Subject: Robotic lawn mower for next season

Hello,

We sell garden machines online and want our own robotic lawn mower for private lawns of up to 600 m². It may work up to 12 hours a day. We expect to sell 20,000 a year.

It has to work with our charging station, which also feeds the boundary wire. The station gives 25.5 V at 2 A through a tongue 60 mm wide and 18 mm thick, centred 125 mm above the ground, with two contacts 36 mm apart. We want an hour of mowing per charge at an average draw of 50 W.

The cut should be at least 160 mm wide, with its height adjustable from 30 to 50 mm without tools. Slopes reach 30%. The machine lives outdoors and is hosed by people who shouldn't, so IP44. It must meet IEC 60335-2-107, and the blades must stand still within two seconds of a stop, a lift or a tilt.

Every mower travels by parcel, and some come back. Please stay within 560 x 390 x 270 mm and 9.5 kg. It should survive a 0.8 m drop in its carton. Keep the battery under 100 Wh, which spares us the heavier shipping rules, and let the owner change it without opening the sealed electronics. People will carry the mower by one hand, so its handle must take 150 N.

We can pay €180 per mower at the factory gate. The maker is an injection moulder that also assembles garden tools. Its largest press takes a part of 550 x 400 mm, and it has no paint shop.

Could you send us a design?

Regards,
Head of product, garden range

## Design

**What the lawn asks of the drive**

I start from the limits: 9.5 kg on a 30% slope. The slope pulls back with 27 N, and I allow 15% of the load on the wheels, 13 N, for rolling in grass. On wheels of 204 mm over the lugs, 40 N needs 4.1 N m, or about 2.05 N m per wheel with two driven. I choose bought 42 mm brushless gearmotors with an 80:1 planetary gearbox, rated 3.7 N m and 7 N m at peak. If a turn leaves the whole pull to one wheel, 4.1 N m is above the rating but inside the peak, for the seconds that a turn lasts.

At 35 rpm the mower covers 22 m a minute. With a 180 mm cut that is about 240 m² an hour. The station refills 2.6 Ah in 1.3 hours at full current; with the taper I allow two. Four cycles in 12 hours sweep about 960 m², or the whole lawn 1.6 times, overlaps included.

Six 18650 cells give 21.6 V x 2.6 Ah = 56 Wh. At 50 W that lasts 67 minutes, and it stays well under 100 Wh.

**Wheels, casters and cutter in plan**

A steered front axle would need its own drive and couldn't turn on the spot. Four driven wheels would double the dearest bought parts. So two rear wheels drive and steer, and two free casters carry the nose, 276 mm ahead and 160 mm apart. The gearmotors lie end to end on the axle line, without belts. Their backs leave 46 mm between them, and the wheels' outer faces are 340 mm apart, which fits a 390 mm machine. The battery stands behind the axle, where it adds load to the drive wheels.

The cutter sits between, 125 mm ahead of the axle. Its shield, 200 mm across, passes a swinging caster wheel by about 15 mm. A rigid bar blade would hit a stone with its full inertia. I use three small blades that swing back on a disc. Each pulls outward with about 19 N (2.6 g at 72 mm radius and 3,000 rpm). The motor drives the disc directly through an aluminium hub. It gives 0.17 N m continuously and 0.25 N m at peak. Thick wet grass may ask for about 0.2 N m, so a thermistor in the winding lets the controller hold the motor back.

**Changing the height without letting water in**

Raising the whole chassis on its wheels would take a linkage at each corner, and a motorised lift would spend money that €180 doesn't have. Only the cutter moves, by hand. Its motor stands in a cup that slides in a keyed guide, and a dial under a lid turns a screw that lifts it.

An ordinary fine thread would lock itself, but would need many turns, and a pointer couldn't show the height. With three starts and a lead of 37.5 mm, the 30 mm of travel takes 288° and one scale reads it all. The price is a lead angle of 17.7° on the 37.5 mm mean diameter, too steep to hold by friction. The cutter weighs about 9 N, which turns the dial with 9 x 37.5 / 2π = 54 N mm, so a sprung detent has to hold each 1.25 mm step. A soft rubber bellows closes the gap between the moving cup and the chassis.

**One sealed box under a shell that gives**

Sealing the whole outer body would mean sealing lids, buttons and wheel openings. Instead a tub and a cover form a closed box for the motors and two of the three boards; the display board has its own sealed tray under the keypad. A silicone cord of 3.8 mm is pressed to 2.9 mm between them, about a quarter. The battery has its own bay, open downward, with a sealed plug in its roof. Four screws release its cover, and the electronics stay shut.

The standard wants obstacles felt. Switches worked through the wall would each need a seal. I let the outer shell float on four rubber posts, 7 mm forward and back. A magnet in the console moves with it, and a Hall sensor inside the closed cover reads the shift. The console's skirt round the dial ends the travel against the cover.

The casters serve the lift sensing. Each steel stem slides 10 mm in an acetal bush, so a raised nose lets it drop and takes a magnet away from a Hall switch. The stop button also works by a magnet: at rest it holds two Hall switches shut, so a lost magnet or a broken wire stops the mower too.

**Materials and how they are made**

At 20,000 a year moulds pay for nearly every large piece. Without a paint shop the colour must be in the plastic and last in the sun, so shell, console and keypad lid are ASA. The dial lid and stop button, still PC-ABS and ABS, have to follow. The bumper and rear trim take knocks and are polypropylene. The shell, about 490 x 348 mm, fits the press. Tub, cover, guide and drive wheels are 30% glass-filled polypropylene, stiff and cheap. The cutting disc and caster forks are glass-filled nylon. Walls are 3 to 4 mm in the shell and chassis and 2.5 mm in console and lids, with draft on their sides.

Metal goes where plastic would creep or wear. A die-cast aluminium flange holds each gearmotor and its shaft seal. A sintered steel hexagon spreads the wheel torque into the hub. Pins, stems and blade screws are headed from stainless wire, and the blades are stamped from stainless strip and then hardened.

**Leads, assembly and repair**

The motor leads run to a row of plugs on the main board, and the cutter's has slack for 30 mm of travel. One lead with an M12 plug joins shell and chassis.

The cutter module goes into the tub first, over its bellows. Drives, casters, boards and rim seal follow, then the cover. The posts, handle and wheels are fitted outside. The body is built up separately with its console and lids, plugged in and pushed onto the posts, where steel studs snap into sockets. Shield, disc, battery and hatch go in from below. For a repair the body pulls off again; I estimate 80 N per post, which still has to be tested.

**Check against the brief**

- Size: met, about 504 x 348 x 240 mm with the lids shut, against 560 x 390 x 270 mm. If the carton counts too, only 15 mm is left above and below for padding: to be asked.
- Press: met; the shell, the largest piece, takes 490 x 348 of 550 x 400 mm.
- Mass: not shown; 8.6 kg is my estimate against 9.5 kg, and a complete mower has to be weighed.
- Cut: met, 180 mm wide for the 160 asked and 25 to 55 mm high for 30 to 50, set by hand.
- 600 m²: met on swept area, 960 m² a day; how evenly it covers a real lawn is to be tested.
- One hour per charge: met by calculation for a new pack, with 7 minutes to spare, if the average stays at 50 W; that draw is to be tested. An 11% loss of capacity uses up the spare, and four cycles a day age a pack fast: 18650 cells of higher capacity have to be chosen.
- 30% slope: the torque suffices; grip on wet grass is to be tested.
- Station: the fit is met. The bumper's window is about 63 x 23 mm, centred 125.5 mm up, for the 60 x 18 tongue at 125, and the contacts are 36 mm apart. Docking, ending the charge at the pack's 25.2 V, and the two pickups on the front board that follow the boundary wire, are to be tested.
- Battery: met, 56 Wh of the 100 allowed, changed from below.
- Handle, 150 N: to be tested. The pull pries on four screws, and the front pair takes about 100 N each.
- IP44 and the carton drop: to be tested.
- Blades still in two seconds: missed when the mower is raised by its handle, for the reason given in the next point. After the stop button, a tilt or a raised nose I estimate 0.7 s with the windings shorted, to be tested.
- IEC 60335-2-107: missed on lifting; the rest is to be tested. Raised by the handle alone, the mower leaves its casters on the ground and no lift switch opens. It then relies on the wheel currents falling to idle and on the tilt sensor. That is too little beside turning blades, so no mower should be released until raising it by the handle opens a lift switch too; the model still lacks a switch that does this. I would let the handle give a little under the pull and move a magnet past a Hall switch inside the tub. Its guide, which must still take 150 N, has to be worked out, and so does a spring that yields before the drive wheels leave the ground but keeps still on a rough lawn.
- €180: not costed; it has to be priced before release. The hand-set height, two driven wheels, direct cutter drive and unpainted mouldings serve it.

Two other points about the cutter stay open. The height rests on the detent alone, whose hold against 54 N mm and knocks has to be worked out. The cutter motor has to slow down in long wet grass; if it then cuts badly, a stronger one must go in.

design.py (build123d, millimetres) builds the pieces and their assembly, and ends with product, the parts list, where each made piece names the folder of its shop programs. Part 1 of 4:

FILE: design.py
"""X forward, Y left, Z up; the origin is on the ground under the drive axle."""
import math
from functools import cache

from build123d import *


# ---- Axes
AXLE_Z = 102
CUTTER_X = 125
CASTER_X, CASTER_Y, CASTER_TRAIL, CASTER_R = 276, 80, 18, 38
DIAL_HINGE = (179, 217, 70)  # x, z, and how far the lid opens
KEY_HINGE = (52, 227, 73)
FLOAT, SIDE_FLOAT = 7, 3  # travel of the shell on a bump, each way, and sideways at its tail

# ---- Skin. Crowns are rows of x, height on the centre line, drop at y = 100. Rings and outlines are left halves, nose to tail.
SKIN = 3
SEAM_GAP = 0.3
DECK = ((372, 154, 12), (347, 169, 12), (315, 182, 12), (267, 197, 10), (210, 209, 7), (161, 216, 5), (95, 221, 3.5), (30, 222.5, 3), (-45, 219.5, 2.5), (-130, 213.5, 1.5))
SEAM = ((380, 139, 8), (359, 147, 8), (315, 163, 7), (276, 173, 5), (220, 181, 3.5), (170, 184, 2), (40, 185, 1))
HOOD = ((300, 181, 4), (262, 198, 4), (190, 224, 4), (130, 232, 4), (70, 235, 4), (0, 235, 4), (-80, 232, 4))
FLANK_FOOT = ((359, 0, 147), (350, 77, 145), (274, 113, 167), (182, 144, 179), (85, 157, 182), (10, 144, 181), (-68, 135, 181), (-98, 123, 180), (-110, 98, 178), (-110, 0, 178))
FLANK_CREASE = ((347, 0, 169), (341, 59, 167), (268, 84, 190), (179, 107, 208), (85, 121, 217), (10, 124, 218), (-66, 124, 215), (-86, 116, 214), (-94, 95, 214), (-94, 0, 214))
TAIL_FOOT = ((390, 0, 84), (390, 174, 84), (-103, 174, 84), (-115, 164, 84), (-126, 143, 84), (-132, 120, 84), (-134, 93, 84), (-134, 0, 84))
TAIL_CREASE = ((388, 0, 163), (388, 172, 163), (-89, 172, 163), (-105, 162, 163), (-121, 143, 163), (-129, 120, 163), (-132, 93, 163), (-132, 0, 163))
FENDER_ANGLES = (0, 22, 45, 68, 90, 110, 130, 150, 168)  # about the axle, from ahead over the top
FENDER = ((0, 114, 114, 114, 113, 112, 114, 122, 138, 165), (90, 114, 114, 114, 113, 112, 114, 122, 138, 165), (129, 114, 114, 114, 113, 112, 113, 119, 135, 159),
          (151, 114, 114, 114, 113, 112, 112, 116, 127, 144), (165, 114, 114, 114, 113, 112, 111, 113, 118, 127), (180, 114, 114, 114, 113, 112, 110, 108, 106, 107))  # y, then radii
# The legs of the wheel openings lean 3.5 degrees at least, so that the moulds shut cleanly along them
ARCH = ((126, 54), (110, 60), (103.5, 76), (100, 104), (96, 131), (86, 155), (72, 172), (47, 191), (20, 200), (-15, 201), (-45, 189), (-67, 171), (-85, 138), (-92, 104), (-95, 85), (-98, 80))  # x, z
FENDER_SPLIT = 44  # shell and bumper meet on a plane through the axle
SHELL_HEM, BUMPER_HEM = 80, 54
BUMPER_FOOT = ((368, 0, 54), (361, 76, 54), (344, 121, 54), (322, 143, 54), (289, 159, 54), (220, 169, 54), (160, 172, 54), (140, 173, 54), (124, 173.5, 54), (106, 174, 54), (82, 174, 54), (58, 174, 54), (55, 0, 54))
BUMPER_KNEE = ((366.5, 0, 105), (359, 76, 105), (342, 120, 105), (320, 141, 105), (288, 157, 105), (220, 167, 105), (160, 170.5, 105), (140, 171.5, 109), (124, 171.5, 120), (106, 172, 145), (82, 171.5, 181), (58, 171.5, 198), (55, 0, 198))
BUMPER_LEDGE = ((363, 0, 110), (354, 75, 110), (338, 117, 110), (317, 136, 111), (286, 151, 111), (220, 161, 111), (162, 165, 110), (144, 165, 115), (128, 164, 126), (108, 160, 150), (84, 157, 183), (58, 157, 200), (55, 0, 200))
BUMPER_BROW = ((360, 0, 146), (350, 75, 146), (331, 112, 149), (310, 129, 154), (281, 141, 162), (220, 151, 173), (164, 155, 179), (146, 156, 180), (130, 156, 181), (109, 157, 186), (84, 156, 206), (58, 156, 220), (55, 0, 220))
BUMPER_OPENING = ((328, 0), (326, 36), (298, 66), (232, 93), (135, 117), (30, 122), (30, 0))
RIB_TOPS, RIB_HEIGHT, RIB_PROUD, RIB_END, RIB_SLANT = (100, 88, 76, 64), 8, 1.5, 211, 0.85
PORT_HALF, PORT_Z = 32, (114, 137)  # window for the station's tongue
TRIM_TOP = ((0, 135.5), (70, 135.5), (79, 133.5), (85, 127.5), (93, 116), (127, 116), (137, 113), (143, 105), (157, 80))  # y, z
TRIM_NOTCH = 4  # the corner between its middle and its wings
TRIM_HEM = ((0, 112), (56, 112), (65, 109), (72, 101), (80, 92), (90, 89), (157, 87))
TRIM_PANELS, TRIM_PANEL_Z = ((-45, -19), (-13, 13), (19, 45)), (115, 131)
TRIM_END_PANEL = ((51, 131), (74, 131), (96.5, 92.5), (84, 94.5), (68, 111), (58, 115), (51, 115))
TRIM_FLANGE = (136, 10)  # half its width, and its depth behind the skin
TRIM_BOSS = ((77, 133.5), (108, 80))
TRIM_WING, TRIM_WING_PAD = ((100, 111), (129, 111), (140, 93), (111, 93)), ((107, 107.5), (126, 107.5), (133, 96.5), (114, 96.5))
CONSOLE = ((315, 0), (315, 20), (311, 26), (290, 33), (268, 41), (246, 52), (218, 66), (179, 81), (135, 92), (90, 98), (45, 100.5), (29, 98), (7, 89), (-12, 86), (-74, 85.5), (-86, 81), (-90.5, 70), (-90.5, 0))
HOOD_FOOT = ((292, 0, 176), (292, 30, 176), (262, 40, 189), (190, 68, 210), (130, 84, 216), (70, 90, 218), (41, 91, 219), (0, 80, 221), (-44, 79, 220), (-58, 74, 219), (-63, 61, 219), (-63, 0, 219))
HOOD_CREASE = ((288, 0, 186), (288, 23, 186), (262, 31, 198), (190, 54, 223), (130, 59, 230), (70, 61, 233), (41, 61, 233), (0, 61, 233), (-42, 61, 232), (-49, 59, 232), (-52, 53, 232), (-52, 0, 232))
DIAL_WELL = ((191.5, 0), (191.5, 53), (181, 73), (157, 80), (130, 84.5), (99, 88), (72.5, 61), (72.5, 0))
DIAL_FLOOR = ((186.5, 0), (186.5, 51), (178, 70), (156, 77), (130, 81.5), (100, 85), (74.5, 59.5), (74.5, 0))
DIAL_LID = ((188, 0), (188, 52), (179, 72), (157, 79), (130, 83.5), (99.5, 87), (73.5, 60.5), (73.5, 0))
KEY_WELL = ((64.5, 0), (64.5, 61), (49, 92), (40, 93.5), (29, 91), (7, 82), (-12, 79.5), (-47, 79.5), (-58, 75), (-63, 64), (-63, 0))
KEY_FLOOR = ((59, 0), (59, 59), (46, 87), (39, 89.5), (29, 87.3), (7, 78.5), (-12, 76), (-46, 76), (-56, 72), (-59.5, 63), (-59.5, 0))
KEY_LID = ((60.5, 0), (60.5, 59), (46, 90.5), (39, 92), (29, 89.5), (7, 80.5), (-12, 78), (-46, 78), (-57, 74), (-61.5, 64), (-61.5, 0))
DIAL_LEDGE, KEY_LEDGE_DROP = 8, 4  # the dial well's ledge under the deck; the keypad well's steps down ahead of its hinge
PANEL = 2.5  # wall of console and lids
WELL_Z, DIAL_HOLE_R, DIAL_SKIRT_Z = 200, 48.5, 184
STOP_X, STOP_SIZE, STOP_R, STOP_TOP, STOP_TRAVEL = -66, (39, 69), 8, 240, 6
SPRING_D, SPRING_WIRE, SPRING_Y = 11, 0.8, 24
PLINTH_SIZE, PLINTH_Z, COLLAR_Z, STOP_FLOOR_Z = (46, 87), 220.5, 223.5, 209.5
LCD_X, LCD_VIEW, WINDOW, WINDOW_T = 11, (34, 66), (40, 72), 1
KEYPAD_X, KEYPAD, KEYPAD_T = 0, (80, 96), 0.2
KEY_HOLE, DRAIN = 11, (-54, 66)  # under the film, and in the corners of its well
KEYS = tuple((x, y) for x in (-17, -31) for y in (-30, -10, 10, 30))
PIN_D, LUG_R, LUG_Y, LUG_T, KNUCKLE_T, KNUCKLE_GAP = 3, 4, 24.5, 4, 5, 1.15
PIN_TIGHT, PIN_PLAY, CLIP_BARB, FRICTION_T = 0.03, 0.2, 0.25, 1.5
PIN_END = 2.2  # past the far lug, for the push-on clip
HEELS = {DIAL_HINGE: (8.8, 4.3), KEY_HINGE: (8.2, 5)}  # the edge that stops each lid when it is open, ahead of and above the pin
SWELL, SWELL_LENGTH = 1.8, 34  # the lids thicken toward their hinges
LID_RIM, KEY_LID_HEM, NOTCH_X, NOTCH_R = 5.5, 216.5, 69, 13
TONGUE_Z, TONGUE_T, TONGUE_HALF = 218, 1.6, 30  # under the finger notch; half its angle
SCOOP_X, SCOOP_R, SCOOP_Z, SCOOP_SLOPE = 137, 63.5, 226, 0.5  # the console's hollow behind the finger notch
LID_FOOT = (79, 40, 226)  # x, y, z of what the dial lid rests on when shut
EYE, EYE_SIZE, EYE_WINDOW = (-53, 45.5, 208.5), (9, 1.8), (5.6, 211, 215.5)  # the keypad lid's latch eyes; width, sill and top of the window
DIAL_R, DIAL_Z, GRIP_W, GRIP_TOP, GRIP_TURN = 27, (190, 208), 12, 226, 52
WHEEL_Y, WHEEL_W, TYRE_R, LUG_COUNT, LUG_STAGGER, WHEEL_WALL, WHEEL_PART = 167, 28, 93, 20, 5, 3.5, -15
SPOKE_SPREAD, POCKET_APEX, LUG_SLOPE = 7, 16, 2.5
POCKETS, POCKET_R = ((74, 3), (69, 9)), 1.5  # radius and depth of the two steps between the spokes; the blend round their floors
WHEEL_GROOVE = (78, 79.2, 0.6)  # radii and depth
HANDLE_X, HANDLE_HALF, HANDLE_W, HANDLE_R, HANDLE_Z = -131, 65, 12, 18, (66, 83)
HANDLE_RIBS, HANDLE_RIB_PITCH = 6, 18
HANDLE_STEP = (-92, -91)  # top and foot of the step from the grip to its arms
HANDLE_APRON = (-88.5, 60)  # x and lower edge of the wall behind the grip
RAIN_X, RAIN_Y = 289, 3.5

# ---- Moulded corners: walls meet in a radius of half the wall inside, and one wall more outside where that is hidden
ROOT_R, PANEL_R, STAND_R = 1, 1, 0.8  # at the roots of ribs and bosses; in the console, where the ledges are narrow; round what stands in its wells
HOOD_VALLEY = (193, 252)  # the stretch of x over which the hood's flanks are blended into the deck
SHUT_OFF = 4  # lean of the edges along which a mould's halves shut on each other

# ---- Fastening of the skin
BOSS_D, PILOT_D, CLEAR_D = 7.4, 2.8, 4  # for 3.5 thread-forming screws
BUMPER_SCREWS = ((338, 0), (305, 76), (305, -76), (235, 103), (235, -103), (135, 127), (135, -127))
CONSOLE_EARS = ((288, 44, 70), (235, 68, 65), (120, 104, 80), (2, 98, 105), (-76, 95, 92))  # x, y, outward heading
EAR_DROP, EAR_T = 16, 3
TRIM_SCREWS, TRIM_TAB_Z = ((-119, 22), (-119, -22), (-119, 62), (-119, -62)), 133.5
POSTS = ((190, 90, 153), (190, -90, 153), (-42, 98, 163), (-42, -98, 163))  # x, y, height of the foot
POST_D, POST_LENGTH, POST_THREADS = 15, 30, (10, 6)  # rubber-metal buffer; its M4 stud below and its M4 hole above
SOCKET_T, SOCKET_SPAN, CUP_R, CUP_DEPTH, FINGER_T = 3, 38, 11.5, 24, 1.4
STUD_NECK, STUD_HEAD, STUD_GRIP = 6, 7.4, 12.3
FIN_X, FIN_Z = -70, 168  # the console's side stops
INSERT_HOLE, INSERT_L, INSERT_BOSS_D = 5.6, 6, 11.5  # M4 heat-set inserts
SEAT_T = 2.5  # of the bumper under its screws

# ---- Yoke under the stop button: its guide post, the keypad lid's hooks and the magnet
YOKE_Z, YOKE_T, YOKE_X, YOKE_RIB, YOKE_ROOT_R = 188, 2.5, (-74, -46.3), (2, 7), 0.8
STOP_POST, STOP_POST_WALL, STOP_PLAY, STOP_WEB_Z, STOP_SCREW_Y = (11.2, 26), 1.5, 0.15, 223, 7.4
SLEEVE_Z, SLEEVE_WALL = (YOKE_Z, STOP_TOP - PANEL - STOP_TRAVEL - 0.2), 1.8
STOP_DRAIN = (13, 26)  # from the button's middle
STOP_LEAD_IN = 0.5  # the chamfer of the button's hem, which clears the fillet round its pocket's floor
ARM_Y, ARM_T, ARM_W, ARM_SLOT = 44.3, 1.6, (7, 3.6), 6.8
HOOK_Z, HOOK_REACH, HOOK_RAMP = 210.8, 1.5, 30  # it holds on a flank of 45 degrees, with about 6 N

# ---- Chassis
TUB_X, TUB_SIZE, TUB_R, TUB_WALL, TUB_DRAFT = 107, (398, 224), 35, 4, 1.5
FLOOR_Z, NOSE_FLOOR_Z, STEP_X, RIM_Z = 74, 96, 206, 139
GROOVE_W, GROOVE_DEPTH, LIP_T, CORD_D = 4.6, 4, 2.5, 3.8
BIG_BOSS_D, BIG_PILOT_D, BIG_CLEAR_D = 8.5, 3.2, 4.4  # for 3.9 thread-forming screws
RIM_SCREWS = tuple((x, side * y) for x, y in ((-102, 42), (-58, 122), (55, 122), (150, 122), (240, 122), (303, 109), (316, 45)) for side in (1, -1))
COVER_WALL, ROOF_Z, HUMP_X, HUMP_SIZE, HUMP_Z, PLATEAU_Z = 3.5, 150, 49, (268, 146), 176, 189
GROMMET_AT, GROMMET_HOLE, TWIN_Y = (288, 0), 12, 1.5  # for the charge leads
LEAD_SOCKET_AT, LEAD_SOCKET_D, LEAD_SOCKET_FLAT, LEAD_SOCKET_H = (40, 92), 16, 7.3, 13  # M12 panel socket with an M16 x 1.5 shank
LEAD_PLUG_OUT = (33, 24)  # where the lead leaves the angled plug: ahead of the socket, and above the cover
CONTACT_X, CONTACT_Y, CONTACT_Z, CONTACT_W, CONTACT_T, CONTACT_REACH, CONTACT_RISE = 316, 18, 121, 12, 1, 27, 13
CONTACT_BEND, CONTACT_TAIL = 1.5, 10.2  # the tail butts on the tub, so that the contact cannot turn
SWITCH_AT, VENT_AT = (-56, -86), (-56, 86)
HANDLE_SCREWS = tuple((x, side * 59) for x in (-77, -56) for side in (1, -1))
BATTERY_X, BATTERY, BAY, BAY_ROOF_Z = -55, (42, 70, 56), (46, 74), 133.5  # 18650 cells, 18.4 x 65.2, lie two wide and three high beside their board
BAY_PLAY = 0.6  # of the ribs at the top of the pack
BATTERY_PLUG_X, BATTERY_PLUG, PLUG_HOLE, BATTERY_LEAD_Z = 8, (8.5, 12, 7.5), (13, 17), 138.5  # it sits in the bay's roof, and the socket on top of the pack slides into it
HATCH, HATCH_T, GASKET_T, GASKET_SQUEEZE, FOAM_T, FOAM_Y = (60, 104), 3, 3, 1, 5, 22
HATCH_RIBS, HATCH_RIB_H = ((6, 100), (27.5, 90)), 7  # x and length
GASKET, FOAM = ((57, 85), (48, 76)), (40, 16)
HATCH_SCREWS = tuple((BATTERY_X + x, y) for x in (-14, 14) for y in (-47, 47))

# ---- Wheel drives
MOTOR_D, GEARBOX_L, MOTOR_L, GEAR_RATIO, MOTOR_PCD = 42, 50, 50, 80, 35
MOUNT_Y, MOUNT_BORE, MOUNT_D = 123, 43.5, 52.5
FLANGE, FLANGE_T, FLANGE_BOSS = (78, 56), 4, 9
FLANGE_SCREWS = tuple((x, z) for x in (-31, 31) for z in (-15, 15))
SHAFT_D, SHAFT_FLATS, HUB_Y, HUB_D, HUB_WEB = 12, 9, (139, 155), 27.4, 3.5
DRIVER_AF, DRIVER_L, DRIVER_PLAY = 20, HUB_Y[1] - HUB_Y[0] - HUB_WEB, 0.06
SHAFT_END = HUB_Y[0] + DRIVER_L - 0.5  # the flats stop short of the hub's web, so that the nut clamps web and driver
SEAL_D, SEAL_W, CAP_D, CAP_BEAD = 22, 5, 21, 0.4
LINER_T, LINER_SCREW_R = 3, 83

# ---- Casters
CASTER_W, CASTER_HUB, FORK_TOP, FORK_T, FORK_GAP = 26, 28.4, 89, 3.5, 28
AXLE_D, AXLE_GRIP, STEM_TIGHT = 8, FORK_GAP + 2 * FORK_T + 1.7, 0.08
CLIP_D, CLIP_GROOVE = 7, 0.95  # DIN 6799 7
TOWER_D, TOWER_Z, BEARING_Z, BEARING_SEAT = 28, (91.5, 113.5), (92.5, 102.5), 21.9
BEARING_BORE, BEARING_D, BEARING_W = 10, 22, 6  # 6900 bearings
BUSH_Z, BUSH_FLANGE_D, BUSH_TIGHT, BUSH_BORE = (TOWER_Z[0], 109.5), 13, 0.08, AXLE_D + 0.2  # one acetal bush through both inner rings
CASTER_DROP, STEM_PLAY, STEM_TOP, TOWER_CAP_Z = 10, 0.04, 124.5, 127.5  # the stems slide in their bushes, and fall when the mower is lifted
STEM_CLIP_Z = BUSH_Z[1] + CASTER_DROP
LIFT_MAGNET_SIZE = (5, 3)  # 19 mT at its Hall switch on the ground, 2 mT dropped

# ---- Cutter and height mechanism; heights are those at the highest cut
CUT_HIGH, CUT_LOW = 55, 25
BLADE, BLADE_T, BLADE_REACH, BLADE_R, BLADE_HOLE = (35, 18), 0.6, 23.5, 66, 6.4
BLADE_BEVEL, BLADE_LAND, WASHER_T = 20, 0.1, 0.8
DISC_R, DISC_Z, DISC_T = 76, 56, 3
HUB_FLANGE_D, HUB_FLANGE_T, HUB_BOSS_D, HUB_H, HUB_PILOT_D, HUB_PCD, HUB_SEAT, SET_SCREW_Z = 40, 6, 18, 12, 14, 28, 1, 9
SPINDLE_D, CUTTER_D, CUTTER_L, CUTTER_Z, CUTTER_PCD = 8, 52, 50, 80, 36
SHIELD_R, SHIELD_Z, SHIELD_T, SHIELD_HEM, SHIELD_SCREW_R = 100, 68, 2.5, CUT_HIGH - 5, 30
SHIELD_RIBS, SHIELD_BEND, LIMITER = 12, 4, (4.3, 6)  # the limiters are brass sleeves under the cutter motor's screws
CARRIER_R, CARRIER_Z, CARRIER_WALL, KEY_W, KEY_R, CAP_SCREW_R = 38, (72, 164), 3, 4, 42.5, 44.5
WELL_R, WELL_TOP, GUIDE_Z, GUIDE_SCREW_R = 57, 100, (101.6, 122), 69
BELLOWS_R, BELLOWS_T, BELLOWS_FOLDS = (45.2, 54.7), 1, 4  # 50 Shore A; at the lowest cut it pulls with about the cutter's weight
BELLOWS_FLANGE_T, SEAL_BEAD_R, SEAL_BEAD, SEAL_BEAD_SQUEEZE = 1.2, WELL_R + TUB_WALL / 2, (1.6, 0.8), 0.5  # the bead on its upper flange: widths at root and tip
GUIDE_RIM_R, GUIDE_RIM_H, GUIDE_RIB_T, GUIDE_EAR_R = 58.5, 14, 2.2, 6.5
SCREW_D, SCREW_ROOT, SCREW_LEAD, SCREW_STARTS, SCREW_FLATS, SCREW_WALL, SCREW_Z = 40, 35, 37.5, 3, 30, 2.5, (133, 177)
COLLAR_R, JOURNAL_D, JOURNAL_Z, JOURNAL_PLAY, SPLINE = 22, 16, 182, 0.4, (14, 12)
JOURNAL_BORE, LEAD_IN, LEAD_IN_ANGLE, LEAD_IN_R = JOURNAL_D + 0.3, 1.8, 18, 0.3  # the cover's bore, and its lead-in for the O-ring to ISO 3601-2
DIAL_SWEEP = 360 * (CUT_HIGH - CUT_LOW) / SCREW_LEAD
TICK_R, TICK_LENGTHS, TICKS_TO_LONG = 39, (4, 7), 4  # a tick for each click, a long one for each 5 mm of cut
THREAD_Z, NUT_TURN, THREAD_PLAY, SCREW_TURN = 167.6, 55, 0.3, GRIP_TURN - 90
DETENT_R, DETENT_T, DETENT_H, DETENT_AT, DETENT_PRELOAD, NOSE_D = 20.5, 1.6, 6, 18, 0.5, 3.6
DIAL_CLICKS, CLICK_R, CLICK_D, CLICK_DRAFT = 30, 26, 6, 1.5  # flanks of 35 degrees, which let go both ways
DETENT_PEG, BEAD_R, BEAD_Z = (17, 7.5), 6.7, 4.5  # the bead of the dial snaps into a groove of the height screw

# ---- Boards: middle x, size, underside, holes from the middle
BOARD_T = 1.6
MAIN_X, MAIN_SIZE, MAIN_Z, MAIN_HOLES = -11, (126, 124), 145, ((55, 52), (55, -52), (-51, 26), (-51, -26))
FRONT_X, FRONT_SIZE, FRONT_Z, FRONT_HOLES = 266, (56, 172), 129, ((-21, 58), (-21, -58), (21, 58), (21, -58))
DISPLAY_X, DISPLAY_SIZE, DISPLAY_Z, DISPLAY_HOLES = -2.5, (78, 94), 187.2, ((32.5, 42), (32.5, -42), (-31.5, 42), (-31.5, -42))
PLUG_X, PLUG_Y = 38, {"cutter": -42, "sensors": -28, "right": -14, "switch": 0, "battery": 14, "left": 28, "display": 42}  # the row of plugs on the main board
PLUG_HEIGHT = {"XH": 9.8, "VH": 16.5}  # mated, upright
SENSOR_PLUG_X, SENSOR_PLUG_Y = -18.5, {"main": 0, "charge": 22}  # at the sensor board's rear edge
PACK_VOLTS, KEY_HEIGHT, LCD_HEADER = 21.6, 11, 18.5
TRAY, TRAY_Z, TRAY_WALL, TRAY_LEAD_Z, TRAY_SLOT = (84, 132), 181, 2, 192, 8
TRAY_GASKET, TRAY_GASKET_R, TRAY_GASKET_T, TRAY_SQUEEZE = ((85.5, 133.5), (79.5, 127.5)), (5.7, 2.7), 2, 0.6
TRAY_DEPTH = WELL_Z - PANEL - TRAY_GASKET_T + TRAY_SQUEEZE - TRAY_Z
BUMP_MAGNET, BUMP_MAGNET_SIZE = (255, 155), (15, 5)  # x and z of its face; 9 mT at the sensor, leaning 3 degrees for each mm of a bump
STOP_HALL_X, STOP_MAGNET_X, STOP_MAGNET_SIZE = -39, YOKE_X[1] - 1.4, (12, 3)  # the magnet faces the Hall switches through the tray's wall
STOP_MAGNET_Z = DISPLAY_Z + BOARD_T + 0.7 + 4  # 15 mT across the Hall elements at rest, none after 4 mm of travel


# ---------------------------------------------------------------- curves, lofts and moulded features
def tan(degrees):
    return math.tan(math.radians(degrees))


def polar(radius, degrees, x=0, y=0):
    return (x + radius * math.cos(math.radians(degrees)), y + radius * math.sin(math.radians(degrees)))


def both_sides(places):
    return [(p[0], side * p[1], *p[2:]) for p in places for side in (1, -1)]


def slopes(knots, values):
    """Slopes of a fair curve that passes through the values and never overshoots them."""
    steps = [b - a for a, b in zip(knots, knots[1:])]
    rates = [(b - a) / h for a, b, h in zip(values, values[1:], steps)]
    if len(rates) == 1:
        return rates * 2
    inner = [math.copysign(min(abs((p * k + q * h) / (h + k)), 3 * abs(p), 3 * abs(q)), p) if p * q > 0 else 0 for p, q, h, k in zip(rates, rates[1:], steps, steps[1:])]
    ends = [2 * rate - near if (2 * rate - near) * rate > 0 else 0 for rate, near in ((rates[0], inner[0]), (rates[-1], inner[-1]))]
    return [ends[0], *inner, ends[1]]


def between(rows, x):
    """The other columns of a table at x in its first."""
    knots, *columns = zip(*sorted(rows))
    k = max(0, min(len(knots) - 2, sum(x > v for v in knots) - 1))
    h = knots[k + 1] - knots[k]
    t = (x - knots[k]) / h
    return [(1 + 2 * t) * (1 - t) ** 2 * c[k] + t * (1 - t) ** 2 * h * m[k] + t * t * (3 - 2 * t) * c[k + 1] + t * t * (t - 1) * h * m[k + 1] for c, m in ((c, slopes(knots, c)) for c in columns)]


def fair(points, pace=None):
    """A fair run of edges through points; pace: points whose spacing it is to keep step with."""
    points, pace = [Vector(p) for p in points], [Vector(p) for p in pace or points]
    knots = [sum((b - a).length for a, b in zip(pace[:k], pace[1:])) for k in range(len(pace))]
    ways = [Vector(m) for m in zip(*(slopes(knots, c) for c in zip(*map(tuple, points))))]
    thirds = [(b - a) / 3 for a, b in zip(knots, knots[1:])]
    return [Edge.make_bezier(a, a + p * h, b - q * h, b) for a, b, p, q, h in zip(points, points[1:], ways, ways[1:], thirds)]


def closed(edges, *corners):
    """The run of edges, closed by straight lines through the corners."""
    run = [edges[-1] @ 1, *map(Vector, corners), edges[0] @ 0]
    return Wire([*edges, *(Edge.make_line(a, b) for a, b in zip(run, run[1:]))])


def ring(half, creases, pace):
    """A closed wire, symmetric about the centre line, with a corner at each station in creases."""
    def runs(points):
        flip = lambda run: [Vector(p.X, -p.Y, p.Z) for p in reversed(run)]
        sides = [points[a:b + 1] for a, b in zip(creases, creases[1:])]
        return [flip(points[1:creases[0] + 1]) + points[:creases[0] + 1], *sides, points[creases[-1]:] + flip(points[creases[-1]:-1]), *map(flip, reversed(sides))]
    return Wire([edge for run, step in zip(runs([Vector(p) for p in half]), runs([Vector(p) for p in pace])) for edge in fair(run, step)])


def sunk(rings, creases, depth):
    """The rings, each station moved inward by depth from every face that meets there."""
    rings, out = [[Vector(p) for p in r] for r in rings], []
    for j, half in enumerate(rings):
        line = [Vector(half[1].X, -half[1].Y, half[1].Z), *half, Vector(half[-2].X, -half[-2].Y, half[-2].Z)]
        out.append([])
        for i, p in enumerate(half):
            back, on = p - line[i], line[i + 2] - p
            ways = [back, on] if i in creases else [back.normalized() * on.length + on.normalized() * back.length]
            normals = [way.cross(rings[k + 1][i] - rings[k][i]).normalized() for way in ways for k in (j - 1, j) if 0 <= k < len(rings) - 1]
            shift = Vector()
            for n in normals * 12:
                shift -= n * (shift.dot(n) + depth)
            out[-1].append(p + shift)
    return out


def hull(rings, creases, inset=0, reach=(0, 0)):
    """A solid ruled through rings, lowest first; it runs on by reach past the first and the last, and is capped level."""
    laid = sunk(rings, creases, inset)
    for k, other, more in ((0, 1, reach[0]), (-1, -2, reach[1])):
        laid[k] = [p + (p - q).normalized() * more for p, q in zip(laid[k], laid[other])]
    low, high = min(p.Z for p in laid[0]) - 60 - inset, max(p.Z for p in laid[-1]) + 10 + inset
    laid = [[Vector(p.X, p.Y, low) for p in laid[0]], *laid, [Vector(p.X, p.Y, high) for p in laid[-1]]]
    return Solid.make_loft([ring(half, creases, rings[0]) for half in laid], ruled=True)


def prism(outline, creases, z0, z1, inset=0, draft=0):
    """A symmetric outline raised from z0 to z1, true to size at z1; it widens downward by draft."""
    flat = [[(x, y, z) for x, y in outline] for z in (z0, z1)]
    return Solid.make_loft([ring(sunk(flat, creases, depth)[k], creases, flat[0]) for k, depth in enumerate((inset - (z1 - z0) * tan(draft), inset))], ruled=True)


def height(rows, x, y=0):
    z, drop = between(rows, x)
    return z - drop * (y / 100) ** 2


def crown(rows, inset=0, half=200):
    """All that lies under a crowned surface."""
    sections = []
    for k in range(17):
        x = rows[-1][0] + (rows[0][0] - rows[-1][0]) * k / 16
        sink = inset * math.hypot(1, height(rows, x + 0.5) - height(rows, x - 0.5))
        edge, top = height(rows, x, half) - sink, height(rows, x) - sink
        sections.append(closed([Edge.make_bezier((x, -half, edge), (x, 0, 2 * top - edge), (x, half, edge))], (x, half, 20 - inset), (x, -half, 20 - inset)))
    return Solid.make_loft(sections)


def across(wire, half=220):
    """A side outline, drawn in x and y, stood up as x and z and swept right across."""
    return Solid.extrude(Plane.XZ.offset(-half) * Face(wire), (0, -2 * half, 0))


def lengthwise(wire, x0, x1):
    """An end outline, drawn in x and y, stood up as y and z and swept from x0 to x1."""
    return Solid.extrude(Plane.YZ.offset(x0) * Face(wire), (x1 - x0, 0, 0))


def cone(x, y, z0, z1, d, draft=1):
    """A boss or core pin from its free end z0, where it is d across, to its root z1."""
    root = d + 2 * abs(z1 - z0) * tan(draft)
    plane = Plane((x, y, z0), x_dir=(1, 0, 0), z_dir=(0, 0, z1 - z0))
    return Solid.make_cone(d / 2, root / 2, abs(z1 - z0), plane) if draft else Solid.make_cylinder(d / 2, abs(z1 - z0), plane)


def pilot(x, y, mouth, floor, d=PILOT_D):
    """A cored hole for a thread-forming screw."""
    return cone(x, y, floor, mouth, d - abs(mouth - floor) * tan(0.5), 0.5)


def rounded(length, width, radius):
    wire = Wire.make_rect(length, width)
    return wire.fillet_2d(radius, wire.vertices()) if radius > 0.05 else wire


def pad(x, y, z0, z1, size, radius=0, draft=1, turn=0):
    """A rib, pad or pocket from its free end z0, where it has this size, to its root z1."""
    grow = abs(z1 - z0) * tan(draft)
    return Solid.make_loft([Pos(x, y, z) * Rot(0, 0, turn) * rounded(size[0] + 2 * g, size[1] + 2 * g, radius + g if radius else 0) for z, g in ((z0, 0), (z1, grow))], ruled=True)


def block(x0, x1, y0, y1, z0, z1):
    return Solid.make_box(abs(x1 - x0), abs(y1 - y0), abs(z1 - z0), Plane((min(x0, x1), min(y0, y1), min(z0, z1))))


def bent(corners, radii):
    """A polygon, rounded at the corners that have a radius."""
    wire = Wire.make_polygon(corners)
    for corner, radius in radii.items():
        wire = wire.fillet_2d(radius, [wire.vertices().sort_by_distance(corner)[0]])
    return wire


def turned(*profile, radii=None):
    """Points of radius and height, revolved about Z."""
    outline = Plane.XZ * bent(profile, radii) if radii else Wire.make_polygon([(r, 0, z) for r, z in profile])
    return Solid.revolve(Face(outline), 360, Axis.Z)


def sharp_edges(solid, least=12, way=0):
    """The edges at which two faces meet at an angle; way: only the inside corners (-1), or only the outside ones (1)."""
    sides = {}
    for face in solid.faces():
        for edge in face.edges():
            sides.setdefault(edge, []).append((face.normal_at(edge @ 0.5), edge % 0.5))
    turns = {edge: (faces[0][0].get_angle(faces[1][0]), faces[0][0].cross(faces[1][0]).dot(faces[0][1])) for edge, faces in sides.items() if len(faces) == 2}
    return ShapeList(edge for edge, (angle, sense) in turns.items() if angle > least and sense * way >= 0)


def level(edges, *heights):
    """Those of the edges that lie level at one of the heights."""
    return [edge for edge in edges if any(all(abs((edge @ t).Z - z) < 0.001 for t in (0, 0.4, 1)) for z in heights)]


def blended(solid, radius, z):
    """The solid with a fillet on its edges at height z."""
    return solid.fillet(radius, level(solid.edges(), z))


def eased(solid, zone, radius, way, pick):
    """The solid with a fillet on the picked corners that lie in the zone, where they run out too finely to be rounded to their ends."""
    box = zone.bounding_box()
    cut = lambda edge: any(abs(v - end) < 0.001 for v, *ends in zip(edge @ 0.5, box.min, box.max) for end in ends)
    parts = [part.fillet(radius, [edge for edge in sharp_edges(part, way=way) if pick(edge) and not cut(edge)]) for part in (solid & zone).solids()]
    return ((solid - zone) + parts).solid()


def rooted(feature, z, radius=ROOT_R):
    """A rib, boss or wall that passes the face at height z, with a fillet round its root and a foot that lies inside that face."""
    box = feature.bounding_box()
    into = -1 if box.center().Z > z else 1
    wide = radius + 0.1
    whole = (feature + block(box.min.X - wide, box.max.X + wide, box.min.Y - wide, box.max.Y + wide, z + into * radius / 50, z + into * 1.2)).solid()
    return whole.fillet(radius, sharp_edges(whole, way=-1))


# ---------------------------------------------------------------- the skin's bodies; inset gives the hollow inside them
@cache
def deck(inset):
    return crown(DECK, inset)


@cache
def tail(inset):
    return hull((TAIL_FOOT, TAIL_CREASE), (1, 2), inset, (15, 70))


def fender(inset):
    """The barrel over both wheels, which runs out into the shoulder of the tail."""
    radii = lambda y: between(FENDER, abs(y))
    sections = []
    for y in range(-180, 181, 15):
        row, slope = list(zip(FENDER_ANGLES, radii(y))), [b - a for a, b in zip(radii(y - 0.5), radii(y + 0.5))]
        rise = slopes([math.radians(a) for a in FENDER_ANGLES], radii(y))
        points = [polar(r - inset * math.hypot(1, s, m / r), a, 0, AXLE_Z) for (a, r), s, m in zip(row, slope, rise)]
        edge = fair([(x, y, z) for x, z in points], [polar(100, a) for a in FENDER_ANGLES])
        sections.append(closed(edge, (points[-1][0] - 22, y, 50 - inset), (points[0][0], y, 50 - inset)))
    return Solid.make_loft(sections)


@cache
def shell_parts(inset):
    """The cabin, and the fenders with the tail."""
    return (hull((FLANK_FOOT, FLANK_CREASE), (1,), inset, (15, 9)) & deck(inset)).solid(), (fender(inset) & tail(inset)).solid()


@cache
def shell_body(inset):
    cabin, wings = shell_parts(inset)
    return (cabin + wings).solid()


def shell_room():
    """The hollow under the shell, rounded behind the creases of the deck, the fenders and the tail."""
    cabin, wings = shell_parts(SKIN)
    top = cabin.faces().sort_by_distance((CUTTER_X, 0, STOP_TOP))[0]
    return cabin.fillet(SKIN / 2, top.edges()) + wings.fillet(SKIN / 2, sharp_edges(wings, 20).filter_by_position(Axis.Z, AXLE_Z, STOP_TOP))


def arch_cut(rise=0):
    """The wheel opening, and all under the hems."""
    edge = fair([(x + math.copysign(rise, x), z + rise) for x, z in ARCH])
    return across(closed(edge, (-200, SHELL_HEM + rise), (-200, -50), (450, -50), (450, BUMPER_HEM + rise)))


def split_cut(side, shift=0):
    """All ahead of (1) or behind (-1) the plane on which shell and bumper meet in the fender."""
    wedge = Wire.make_polygon([(-300, shift), (500, shift), (500, -side * 500), (-300, -side * 500)])
    return across(Pos(0, AXLE_Z) * Rot(0, 0, FENDER_SPLIT) * wedge, 230)


def trim_window(grow):
    """The opening for the rear trim, swept lengthwise."""
    half = [(y + grow * (y > 0), z + grow) for y, z in TRIM_TOP]
    middle, wing = [(-y, z) for y, z in half[TRIM_NOTCH:0:-1]] + half[:TRIM_NOTCH + 1], half[TRIM_NOTCH:]
    y, z = half[-1]
    return lengthwise(closed(fair([(-y, z) for y, z in wing[::-1]]) + fair(middle) + fair(wing), (y + 10, z - 20), (-y - 10, z - 20)), -210, -99)


def seat_z(x, y):
    """Top of the pad on the bumper's shelf that a boss of the shell stands on."""
    return round(height(SEAM, x, y)) + 2


def ear_z(x, y):
    """Top of an ear of the console."""
    return min(round(height(DECK, x, y)) - EAR_DROP, WELL_Z - 3)


def socket_screws():
    return [(x + way * SOCKET_SPAN / 2, y, z + POST_LENGTH + SOCKET_T) for x, y, z in POSTS for way in (1, -1)]


def console_edge(inset=0, draft=SHUT_OFF):
    """The console's outline, true to size under its deck; it widens downward by draft."""
    rises = (-40, 10)
    rings = [[(x, y, height(DECK, x, y) - PANEL + rise) for x, y in CONSOLE] for rise in rises]
    return hull([sunk(rings, (1,), inset + rise * tan(draft))[k] for k, rise in enumerate(rises)], (1,), reach=(0, 20))


def make_shell():
    ends = [(x, y, seat_z(x, y)) for x, y in BUMPER_SCREWS] + [(x, y, ear_z(x, y)) for x, y, _ in both_sides(CONSOLE_EARS)] + socket_screws() + [(x, y, TRIM_TAB_Z) for x, y in TRIM_SCREWS]
    ceiling = lambda x, y, z: max(p.Z for p, _ in shell_body(SKIN).find_intersection_points(Axis((x, y, z), (0, 0, 1))))
    bosses = [cone(x, y, z, ceiling(x, y, z) + 8, BOSS_D, 0.6) - pilot(x, y, z - 1, ceiling(x, y, z) - 0.5) for x, y, z in ends]
    with BuildPart() as shell:
        add(shell_body(0))
        fillet(sharp_edges(shell.solid(), way=-1).filter_by_position(Axis.Z, TAIL_CREASE[0][2], STOP_TOP), SKIN / 2)  # the valley round the cabin
        add(shell_room() - bosses, mode=Mode.SUBTRACT)
        add(crown(SEAM) & split_cut(1), mode=Mode.SUBTRACT)
        add(arch_cut() - bosses, mode=Mode.SUBTRACT)
        add([trim_window(SEAM_GAP) - bosses, console_edge(-SEAM_GAP, 0.6)], mode=Mode.SUBTRACT)
    return shell.part


@cache
def bumper_body(inset):
    return hull((BUMPER_FOOT, BUMPER_KNEE, BUMPER_LEDGE, BUMPER_BROW), (11,), inset, (8, 12)) & crown(SEAM, inset + SEAM_GAP)


def bumper_end(shift=0):
    """All behind the bumper's two ends."""
    return (split_cut(-1, -SEAM_GAP - shift) & block(-50, 100, -200, 200, 140, 260)) + block(0, 68, -210, 210, -40, 250)


def make_bumper():
    rib_end = lambda z: RIB_END - (RIB_TOPS[0] - z) * RIB_SLANT
    ribs = [across(Wire.make_polygon([(rib_end(top), top), (400, top), (400, top - RIB_HEIGHT), (rib_end(top - RIB_HEIGHT), top - RIB_HEIGHT)])) for top in RIB_TOPS]
    seats = [(x, y, seat_z(x, y)) for x, y in BUMPER_SCREWS]  # for the shell's bosses
    with BuildPart() as bumper:
        add(bumper_body(0))
        add(hull((BUMPER_FOOT, BUMPER_KNEE), (11,), -RIB_PROUD, (4, 0)) & Compound(ribs))
        add([cone(x, y, z, z - 7, 13, 3) for x, y, z in seats] + [pad(359.5, side * (PORT_HALF + 4), 122, 104, (6, 4), 1, 2) for side in (1, -1)])  # the pads guide the station's tongue
        add(bumper_body(SKIN), mode=Mode.SUBTRACT)
        add([arch_cut(), prism(BUMPER_OPENING, (5,), 135, 230)], mode=Mode.SUBTRACT)
        port = Pos(345, 0, sum(PORT_Z) / 2) * Rot(0, 90, 0) * pad(0, 0, 0, 35, (PORT_Z[1] - PORT_Z[0], 2 * PORT_HALF - 1), 4)
        add([bumper_end(), port, *(cone(x, y, z - SEAT_T, z - 12, 8.5, 2) + cone(x, y, z - 5, z + 1, CLEAR_D, 0) for x, y, z in seats)], mode=Mode.SUBTRACT)
    return bumper.part


def trim_arch(grow=0):
    """All under the trim's lower edge."""
    half = [(y + grow * (y > 0), z + grow) for y, z in TRIM_HEM]
    y = half[-1][0]
    return lengthwise(closed(fair([(-y, z) for y, z in half[:0:-1]] + half), (y + 20, 50), (-y - 20, 50)), -220, -90)


def trim_flange():
    """The lip that turns inward along the trim's lower edge, and stiffens its wings."""
    def band(x, low, high):
        under, over = (fair([(-y, z + rise) for y, z in half[:0:-1]] + [(y, z + rise) for y, z in half]) for rise in (low, high))
        ends = [Edge.make_line(under[k] @ t, over[k] @ t) for k, t in ((0, 0), (-1, 1))]
        return Plane.YZ.offset(x) * Wire([*under, ends[1], *over, ends[0]])
    half = [*TRIM_HEM[:-1], (TRIM_FLANGE[0], TRIM_HEM[-1][1] + 0.5)]
    return Solid.make_loft([band(-136, 0.8, 4), band(-106, 1.3, 3.5)], ruled=True) & (tail(SKIN) - tail(TRIM_FLANGE[1]))


def softened(corners, radius):
    wire = Wire.make_polygon(corners)
    return wire.fillet_2d(radius, wire.vertices())


def make_rear_trim():
    panels = [lengthwise(Pos((a + b) / 2, sum(TRIM_PANEL_Z) / 2) * rounded(b - a, TRIM_PANEL_Z[1] - TRIM_PANEL_Z[0], 1.5), -150, -120) for a, b in TRIM_PANELS]
    end = lengthwise(softened(TRIM_END_PANEL, 1.5), -150, -120)
    wing = lengthwise(softened(TRIM_WING, 2), -150, -110) - [tail(1.3), lengthwise(softened(TRIM_WING_PAD, 1), -150, -110)]
    with BuildPart() as trim:
        add(tail(SEAM_GAP) & trim_window(0))
        add(tail(-0.9) & lengthwise(softened([*TRIM_BOSS, *((-y, z) for y, z in TRIM_BOSS[::-1])], 4), -150, -115))
        add(tail(SKIN + SEAM_GAP), mode=Mode.SUBTRACT)
        add(trim_arch(), mode=Mode.SUBTRACT)
        add(trim_flange())
        add([Compound([*panels, end, end.mirror(Plane.XZ)]) - tail(0.5), wing, wing.mirror(Plane.XZ)], mode=Mode.SUBTRACT)
        add([Pos(x + 6, y, TRIM_TAB_Z - SKIN / 2) * Rot(0, -90, 0) * pad(0, 0, 0, x + 6 - TAIL_FOOT[-1][0] - 2.5, (SKIN - 0.16, 13), 0, 0.5) for x, y in TRIM_SCREWS])  # tabs
        add([cone(x, y, TRIM_TAB_Z - 5, TRIM_TAB_Z + 1, CLEAR_D, 0) for x, y in TRIM_SCREWS], mode=Mode.SUBTRACT)
    return trim.part


# ---------------------------------------------------------------- console, lids and controls
@cache
def hood(inset):
    """The raised middle of the console, which the two lids carry on."""
    return hull((HOOD_FOOT, HOOD_CREASE), (1,), inset, (9, 4)) & crown(HOOD, inset, 130)


@cache
def wells(inset):
    """The two wells, each with a ledge round its floor, and the hollow behind the dial lid's finger notch."""
    sink = lambda outline, creases: prism(outline, creases, WELL_Z - inset, 240, -inset - 0.3, -1)
    x, z = KEY_HINGE[0] - 3 - inset, KEY_LID_HEM - inset
    over_ledge = across(Wire.make_polygon([(-99, z), (x, z), (x + 1, z - KEY_LEDGE_DROP), (99, z - KEY_LEDGE_DROP), (99, 250), (-99, 250)]))
    r = SCOOP_R + inset * math.hypot(1, SCOOP_SLOPE)
    scoop = Pos(SCOOP_X, 0, SCOOP_Z) * turned((0, -9), (r - 9 * SCOOP_SLOPE, -9), (r + 14 * SCOOP_SLOPE, 14), (0, 14)) & block(50, 80, -60, 60, 200, 250)
    return [sink(DIAL_FLOOR, (1, 2, 5, 6)), sink(DIAL_WELL, (1, 2, 5, 6)) - deck(DIAL_LEDGE + inset), scoop, sink(KEY_FLOOR, (1, 2)), sink(KEY_WELL, (1, 2)) & over_ledge]


@cache
def console_body(inset):
    body = deck(inset) + (hood(inset) & block(42, 320, -120, 120, 150, 260))
    for well in wells(inset):
        body -= well
    body += pad(STOP_X, 0, PLINTH_Z - inset, 190, [s - 2 * inset for s in PLINTH_SIZE], 3.5 - inset, 0.6)
    return body - pad(STOP_X, 0, STOP_FLOOR_Z - inset, 245, [s + 0.6 + 2 * inset for s in STOP_SIZE], STOP_R + 0.3 + inset, 0.6)


def over_deck(edge):
    x, y, z = edge @ 0.5
    return z - height(DECK, x, y)


def console_top():
    """The console's body, with fillets round the floors and ledges of its wells, round the stop button's pocket and beside the hood."""
    body = console_body(0).solid()
    corners = sharp_edges(body, way=-1)
    ledges = [edge for edge in corners if abs((edge % 0.5).Z) < 0.8 and (edge @ 0.5).X > KEY_HINGE[0] and over_deck(edge) < -DIAL_LEDGE / 2]
    body = body.fillet(PANEL_R, ledges + [edge for edge in level(corners, WELL_Z, STOP_FLOOR_Z) if edge not in ledges])
    return eased(body, block(*HOOD_VALLEY, -120, 120, 150, 250), PANEL, -1, lambda edge: True)


def magnet_tube():
    (x, z), (d, thick) = BUMP_MAGNET, BUMP_MAGNET_SIZE
    return cone(x, 0, z, 215, d + 3, 0.6) - [cone(x, 0, 214, z + thick, d - 2.4, 0.6), cone(x, 0, z - 1, z + thick, d + 0.2, 0)]


def console_room():
    """The hollow under the console, rounded where the wells, their ledges, the plinth and the bump magnet's tube meet the deck and the hood."""
    room, along = console_body(PANEL).solid(), lambda edge: abs((edge % 0.5).Z) < 0.8
    room = room.fillet(PANEL_R, [edge for edge in sharp_edges(room, way=1) if NOTCH_X < (edge @ 0.5).X < RAIN_X and abs((edge @ 0.5).Y) < 100 and (edge @ 0.5).Z > DIAL_SKIRT_Z])
    room = eased(room, block(KEY_HINGE[0] - 2, NOTCH_X, -100, 100, WELL_Z, KEY_LID_HEM - 5), PANEL_R, 1, along)
    room = eased(room, block(STOP_X + 15, STOP_X + 30, -31, 31, WELL_Z, STOP_FLOOR_Z), PANEL_R, 1, along)
    for side in (1, -1):
        room = eased(room, block(KEY_HINGE[0], KEY_WELL[0][0] + 5, side * (KEY_WELL[1][1] + 2), side * (KEY_WELL[2][1] - 6), KEY_LID_HEM - 1, 250), PANEL_R, 1, along)
    x, d = BUMP_MAGNET[0], BUMP_MAGNET_SIZE[0]
    return eased((room - magnet_tube()).solid(), block(x - d, x + 4, -d, d, DIAL_SKIRT_Z, 250), PANEL_R, 1, along)


def crosswise(x, y0, y1, z, d):
    """A round bar along Y."""
    return Solid.make_cylinder(d / 2, abs(y1 - y0), Plane((x, min(y0, y1), z), z_dir=(0, 1, 0)))


def heel_place(hinge):
    """x and z at which a lid's heel lands on its ledge."""
    (x, z, angle), (ahead, above) = hinge, HEELS[hinge]
    return polar(above, 90 - angle, *polar(ahead, -angle, x, z))


def rain_z():
    return round(height(DECK, RAIN_X)) - 1.5


def on_board(x, holes):
    return [(x + u, v) for u, v in holes]


def hinge_holes():
    """x, z and the two ends of each pin's way through the lugs."""
    return [(x, z, LUG_Y + LUG_T, -LUG_Y - LUG_T) for x, z, _ in (DIAL_HINGE, KEY_HINGE)]


def ear_places():
    return [Pos(x, y, ear_z(x, y)) * Rot(0, 0, math.copysign(turn, y)) for x, y, turn in both_sides(CONSOLE_EARS)]


def lug(x, y, z):
    """A round-topped post that carries a hinge pin."""
    foot = LUG_R + (z - WELL_Z + 1) * tan(1)
    side = closed([Edge.make_three_point_arc((x - LUG_R, z), (x, z + LUG_R), (x + LUG_R, z))], (x + foot, WELL_Z - 1), (x - foot, WELL_Z - 1))
    return across(side) & pad(x, y, z + LUG_R + 1, WELL_Z - 2, (3 * LUG_R, LUG_T - 0.3), 0, 0.6)

def lid_stands():
    """What stands in the wells: the dial lid's rests, the hinge lugs and the heels' ledges, each tied to the wall nearest it."""
    stands = [pad(LID_FOOT[0] - 2.5, side * LID_FOOT[1], LID_FOOT[2], WELL_Z - 1, (10, 2), 0, 0.6) for side in (1, -1)]
    for hinge, wall in ((DIAL_HINGE, DIAL_WELL[0][0]), (KEY_HINGE, KEY_WELL[0][0])):
        web = lambda x, y, z: pad((x + wall) / 2 + 0.7, y, z, WELL_Z - 1, (wall - x + 1.4, 2.4), 0, 0.6)
        (x, z, _), (heel_x, heel_z) = hinge, heel_place(hinge)
        for y in (LUG_Y + LUG_T / 2, -LUG_Y - LUG_T / 2):
            stands += [lug(x, y, z), web(x, y, z - 10)]
        stands += [pad(heel_x, 0, heel_z, WELL_Z - 1, (2.4, 32), 0, 0.6), web(heel_x, 0, heel_z - 1)]
    return stands


def stop_post(z0, z1, out=0, draft=0.5):
    """The outline of the yoke's guide post, larger all round by out at z0, and drafted from there to z1."""
    grow = out - (z0 - YOKE_Z) * tan(0.5)
    return pad(STOP_X, 0, z0, z1, [s + 2 * grow for s in STOP_POST], STOP_POST[0] / 2 + grow - 0.6, draft)


def spring_pegs(x, free, root):
    """A cross that centres each end of the stop springs."""
    return [pad(x, side * SPRING_Y, free, root, (SPRING_D - 2 * SPRING_WIRE - 0.6, 1.6), 0.6, 1, turn) for side in (1, -1) for turn in (0, 90)]


def arm_slots():
    """Ways for the yoke's hooks, through the sides of the plinth and the floor beside it."""
    return [pad(EYE[0], side * (ARM_Y - 0.7), KEY_LID_HEM - 0.5, WELL_Z - 4, (ARM_SLOT, 6), 0, SHUT_OFF) for side in (1, -1)]


def side_stops(top):
    """Fins under the rear ears, which meet the cover's hump and so keep the arches off the wheels."""
    near, far = HUMP_SIZE[1] / 2 + SIDE_FLOAT + 0.3, CONSOLE_EARS[-1][1] + 2
    return [pad(FIN_X, side * (near + far) / 2, FIN_Z, top, (2.2, far - near), 0, 0.6) for side in (1, -1)]


def make_console(drilled=True):
    ears = ear_places()
    ear_ribs = lambda top: [ear * pad(-9, side * 6, -EAR_T, top, (22, 1.8), 0, 0.6) for ear in ears for side in (1, -1)]
    below = [  # all that hangs under it
        *ear_ribs(45),
        *side_stops(230),
        rooted(stop_post(SLEEVE_Z[0], STOP_FLOOR_Z - 1.5, STOP_PLAY + SLEEVE_WALL, 0.6), STOP_FLOOR_Z - PANEL),
        rooted(cone(CUTTER_X, 0, DIAL_SKIRT_Z, WELL_Z - 1.5, 2 * (DIAL_HOLE_R + PANEL)), WELL_Z - PANEL),
        pad(RAIN_X, 0, rain_z() - 6, rain_z() + 5, (5, 12), 2.4),
        *(cone(x, y, DISPLAY_Z + BOARD_T, WELL_Z, 6) - pilot(x, y, DISPLAY_Z, WELL_Z + 1, 2.4) for x, y in on_board(DISPLAY_X, DISPLAY_HOLES)),
    ]
    with BuildPart() as console:
        add(console_top() & console_edge())
        add(lid_stands())
        joins = console.edges(Select.NEW)
        roots = [edge for edge in sharp_edges(console.solid(), way=-1) if edge in joins]
        fillet([edge for edge in roots if abs((edge @ 0.5).Y) > LUG_Y - 1 or level([edge], WELL_Z)], STAND_R)
        add(console_room() - below, mode=Mode.SUBTRACT)
        plates = Compound([ear * pad(-2.5, 0, -EAR_T, 0, (16, 13), 0, 1) for ear in ears]) - console_edge(-0.1)
        add([*plates.solids(), *ear_ribs(0), *side_stops(ear_z(*CONSOLE_EARS[-1][:2]))])
        above = [pad(STOP_X, 0, COLLAR_Z, PLINTH_Z - 1, [s + 4.6 for s in STOP_SIZE], STOP_R + 2.3) - pad(STOP_X, 0, STOP_FLOOR_Z, 245, [s + 0.6 for s in STOP_SIZE], STOP_R + 0.3, 0.6)]
        above += [pad(STOP_X, side * STOP_SIZE[1] / 2, COLLAR_Z - 0.5, STOP_FLOOR_Z - 1, (5, 2.6), 0, 0.6) for side in (1, -1)]  # guides of the stop button
        above += [rooted(stop_post(SLEEVE_Z[1], STOP_FLOOR_Z - 1, STOP_PLAY + SLEEVE_WALL, 0.6), STOP_FLOOR_Z), *spring_pegs(STOP_X, STOP_FLOOR_Z + 4, STOP_FLOOR_Z - 1)]
        add(above)
        add([
            cone(CUTTER_X, 0, DIAL_SKIRT_Z, WELL_Z + 0.5, 2 * DIAL_HOLE_R),
            pad(LCD_X, 0, WELL_Z - 4, WELL_Z + 1, LCD_VIEW, 1, 0) + pad(LCD_X, 0, WELL_Z - WINDOW_T, WELL_Z + 2, [s + 0.4 for s in WINDOW], 2.2, 0),
            pad(RAIN_X, 0, rain_z(), rain_z() + 5, (5, 12), 2.4, 3) + [cone(RAIN_X, side * RAIN_Y, rain_z() - 8, rain_z() + 1, 1.95, 0) for side in (1, -1)],
            *(cone(x, y, WELL_Z - 4, WELL_Z + 1, KEY_HOLE, 0) for x, y in KEYS),
            *(cone(x, y, WELL_Z - 4, WELL_Z + 1, 4, 0) for x, y in both_sides([DRAIN])),
            stop_post(SLEEVE_Z[1] + 1, SLEEVE_Z[0] - 1, STOP_PLAY) + stop_post(SLEEVE_Z[0] + 1, SLEEVE_Z[0] - 1, STOP_PLAY - 0.3, 45),  # its chamfer clears the post's root
            *arm_slots(),
            *(cone(STOP_X + way * STOP_DRAIN[0], y, STOP_FLOOR_Z - 4, STOP_FLOOR_Z + 1, 4, 0) for _, y in both_sides([STOP_DRAIN]) for way in (1, -1)),  # rain runs out behind the display tray
            *(ear * cone(0, 0, -5, 1, CLEAR_D, 0) for ear in ears),
        ], mode=Mode.SUBTRACT)
        if drilled:
            add([crosswise(x, y0 + 1, y1 - 1, z, PIN_D + PIN_PLAY) for x, z, y0, y1 in hinge_holes()], mode=Mode.SUBTRACT)
    return console.part


def knuckles(hinge):
    """The swelling that ends in the heel, and two clips for the hinge pin, each with a solid cheek on the heel's side."""
    (x, z, _), (ahead, above) = hinge, HEELS[hinge]
    under = lambda back: height(HOOD, x - back) - PANEL
    swell = [(x + ahead + 2, z + above), (x + ahead - 1, z + above), (x - 4, under(4) - SWELL), (x - SWELL_LENGTH, under(SWELL_LENGTH) + 0.4), (x - SWELL_LENGTH, z + 25), (x + ahead + 2, z + 25)]
    cheek = across(Wire.make_polygon([(x - 2.7, z - 2.8), (x + 3.2, z - 2.8), (x + ahead - 0.6, z + above + 0.5), (x + ahead - 0.6, z + 14), (x - 2.9, z + 14)]))
    parts = [across(Wire.make_polygon(swell), LUG_Y - KNUCKLE_GAP - 0.6)]
    for side in (1, -1):
        y = side * (LUG_Y - KNUCKLE_GAP - KNUCKLE_T / 2)
        clip = cheek & pad(x, y, z - 3, z + 15, (30, KNUCKLE_T - 0.1), 0, 0.6)
        mouth = PIN_D - 2 * CLIP_BARB
        parts.append(clip - [crosswise(x, y - 4, y + 4, z, PIN_D), pad(x, y, z - 0.8, z - 3, (mouth, 8), 0, 12), pad(x, y, z + 3.6, z - 1, (1.5, 8), 0, 1)])
    return parts


def keypad_lid_hollow(rim=PANEL):
    """Inside the rim, which is left off along the front."""
    return prism([(x + 12 * (k <= 2), y) for k, (x, y) in enumerate(KEY_LID)], (1, 2), 196, 242, rim, 1)


def finger_notch(grow=0):
    return cone(NOTCH_X, 0, 220, 240, 2 * (NOTCH_R + grow), 1)


def dial_lid_hollow(rim=PANEL):
    """Inside the rim, which is left off along the hinge."""
    front, half = DIAL_LID[1]
    return prism(DIAL_LID, (1, 2, 5, 6), 196, 242, rim, 1) + pad(front, 0, 242, 196, (14, 2 * (half - rim - 3.2)), 0, SHUT_OFF)


def make_dial_lid():
    x, y, z = LID_FOOT
    r, lean = NOTCH_R + 0.8, (240 - TONGUE_Z) * tan(0.6)
    tongue = Pos(NOTCH_X, 0) * turned((r, TONGUE_Z), (r + TONGUE_T, TONGUE_Z), (r + TONGUE_T + lean, 240), (r - lean, 240)) & pad(NOTCH_X + r, 0, TONGUE_Z - 1, 241, (12, 2 * r * math.sin(math.radians(TONGUE_HALF))))
    inside = [*knuckles(DIAL_HINGE), tongue, *(cone(x, side * y, z, 240, 3.5) for side in (1, -1))]
    with BuildPart() as lid:
        add(hood(0) & prism(DIAL_LID, (1, 2, 5, 6), 200, 240, 0.5, 1))
        add((hood(LID_RIM) + ((hood(PANEL) & dial_lid_hollow()) - finger_notch(2))) - inside, mode=Mode.SUBTRACT)
        add(finger_notch(), mode=Mode.SUBTRACT)
    return lid.part


def lid_notch(grow=0):
    """Room for the stop button's plinth."""
    return pad(STOP_X - 10, 0, 205, 240, (PLINTH_SIZE[0] + 21.4 + 2 * grow, PLINTH_SIZE[1] + 1.4 + 2 * grow), 1 + grow, 0.6)


def catch_pocket():
    """Its ends lean, as does the back of the steel that forms it."""
    floor, top, foot = STOP_X + PLINTH_SIZE[0] / 2 + 1.8, KEY_LID_HEM + 12, KEY_LID_HEM - 1
    return pad(floor, 0, top, foot, (4, 27), 0, SHUT_OFF) & pad(floor - 5, 0, top + 1, foot - 1, (10, 40), 0, 0.6)


def eye_hole(y0, y1):
    width, sill, top = EYE_WINDOW
    return block(EYE[0] - width / 2, EYE[0] + width / 2, y0, y1, sill, top)


def make_keypad_lid():
    x, y, z = EYE
    room = (hood(PANEL) & keypad_lid_hollow()).solid()
    room = room.fillet(PANEL, [edge for edge in sharp_edges(room, way=1) if over_deck(edge) > 5 and (edge @ 0.5).X < KEY_LID[0][0] + 5 and abs((edge % 0.5).Z) < 0.2])
    room = (room - lid_notch(2.3)).solid()
    room = room.fillet(PANEL_R, [edge for edge in sharp_edges(room, way=1) if over_deck(edge) > 0 and (edge @ 0.5).X < 0 and abs((edge @ 0.5).Y) < PLINTH_SIZE[1] / 2 + 4 and abs((edge % 0.5).Z) < 0.9])
    with BuildPart() as lid:
        add(hood(0) & prism(KEY_LID, (1, 2), KEY_LID_HEM, 240, 0.4, 1))
        add(room - knuckles(KEY_HINGE), mode=Mode.SUBTRACT)
        add([pad(x, side * y, z, KEY_LID_HEM + 1, EYE_SIZE, 0, 0.6) for side in (1, -1)])
        add([lid_notch(), catch_pocket(), eye_hole(-50, 50)], mode=Mode.SUBTRACT)
    return lid.part


def lid_place(hinge):
    return Pos(hinge[0], 0, hinge[1]) * Rot(0, hinge[2], 0) * Pos(-hinge[0], 0, -hinge[1])


def make_stop_button():
    top, hem = STOP_TOP - STOP_FLOOR_Z, STOP_TRAVEL
    groove = lambda grow: [pad(0, side * STOP_SIZE[1] / 2, *((hem - 1, top + 1) if not grow else (hem - 2, top)), (5.6 + 2 * grow, 3.4 + 2 * grow), 0, 0.6) for side in (1, -1)]
    with BuildPart() as button:
        add(pad(0, 0, top, hem, [s - 0.6 for s in STOP_SIZE], STOP_R - 0.3, 0.6))
        chamfer(button.edges().group_by(Axis.Z)[-1], 1.5)
        chamfer(button.edges().group_by(Axis.Z)[0], STOP_LEAD_IN)
        add(blended(pad(0, 0, top - PANEL, hem - 1, [s - 4.6 for s in STOP_SIZE], STOP_R - 2.3, 0.6), PANEL / 2, top - PANEL) - groove(1.8), mode=Mode.SUBTRACT)
        add(groove(0), mode=Mode.SUBTRACT)
        web = STOP_WEB_Z + YOKE_T - STOP_FLOOR_Z
        add([*spring_pegs(0, top - PANEL - 4, top - 1), *(cone(0, side * STOP_SCREW_Y, web, top - 1, 7, 0.5) for side in (1, -1))])
        add([pilot(0, side * STOP_SCREW_Y, web - 1, top - PANEL) for side in (1, -1)], mode=Mode.SUBTRACT)
    return button.part


def hook_face():
    """y and z along the outside of the yoke's left arm, from the plate's underside to the hook's tip."""
    foot = YOKE_Z - YOKE_T
    return [(ARM_Y - (HOOK_Z - foot) * tan(0.6), foot), (ARM_Y, HOOK_Z), (ARM_Y + HOOK_REACH, HOOK_Z + HOOK_REACH)]


def hook_taper():
    """The outline of the yoke's arms from the side, swept right across."""
    x, foot, (root, neck) = EYE[0], YOKE_Z - YOKE_T, (w / 2 for w in ARM_W)
    return across(Wire.make_polygon([(x - root, foot), (x + root, foot), (x + neck, HOOK_Z), (x + neck - 0.1, KEY_LID_HEM), (x - neck + 0.1, KEY_LID_HEM), (x - neck, HOOK_Z)]))
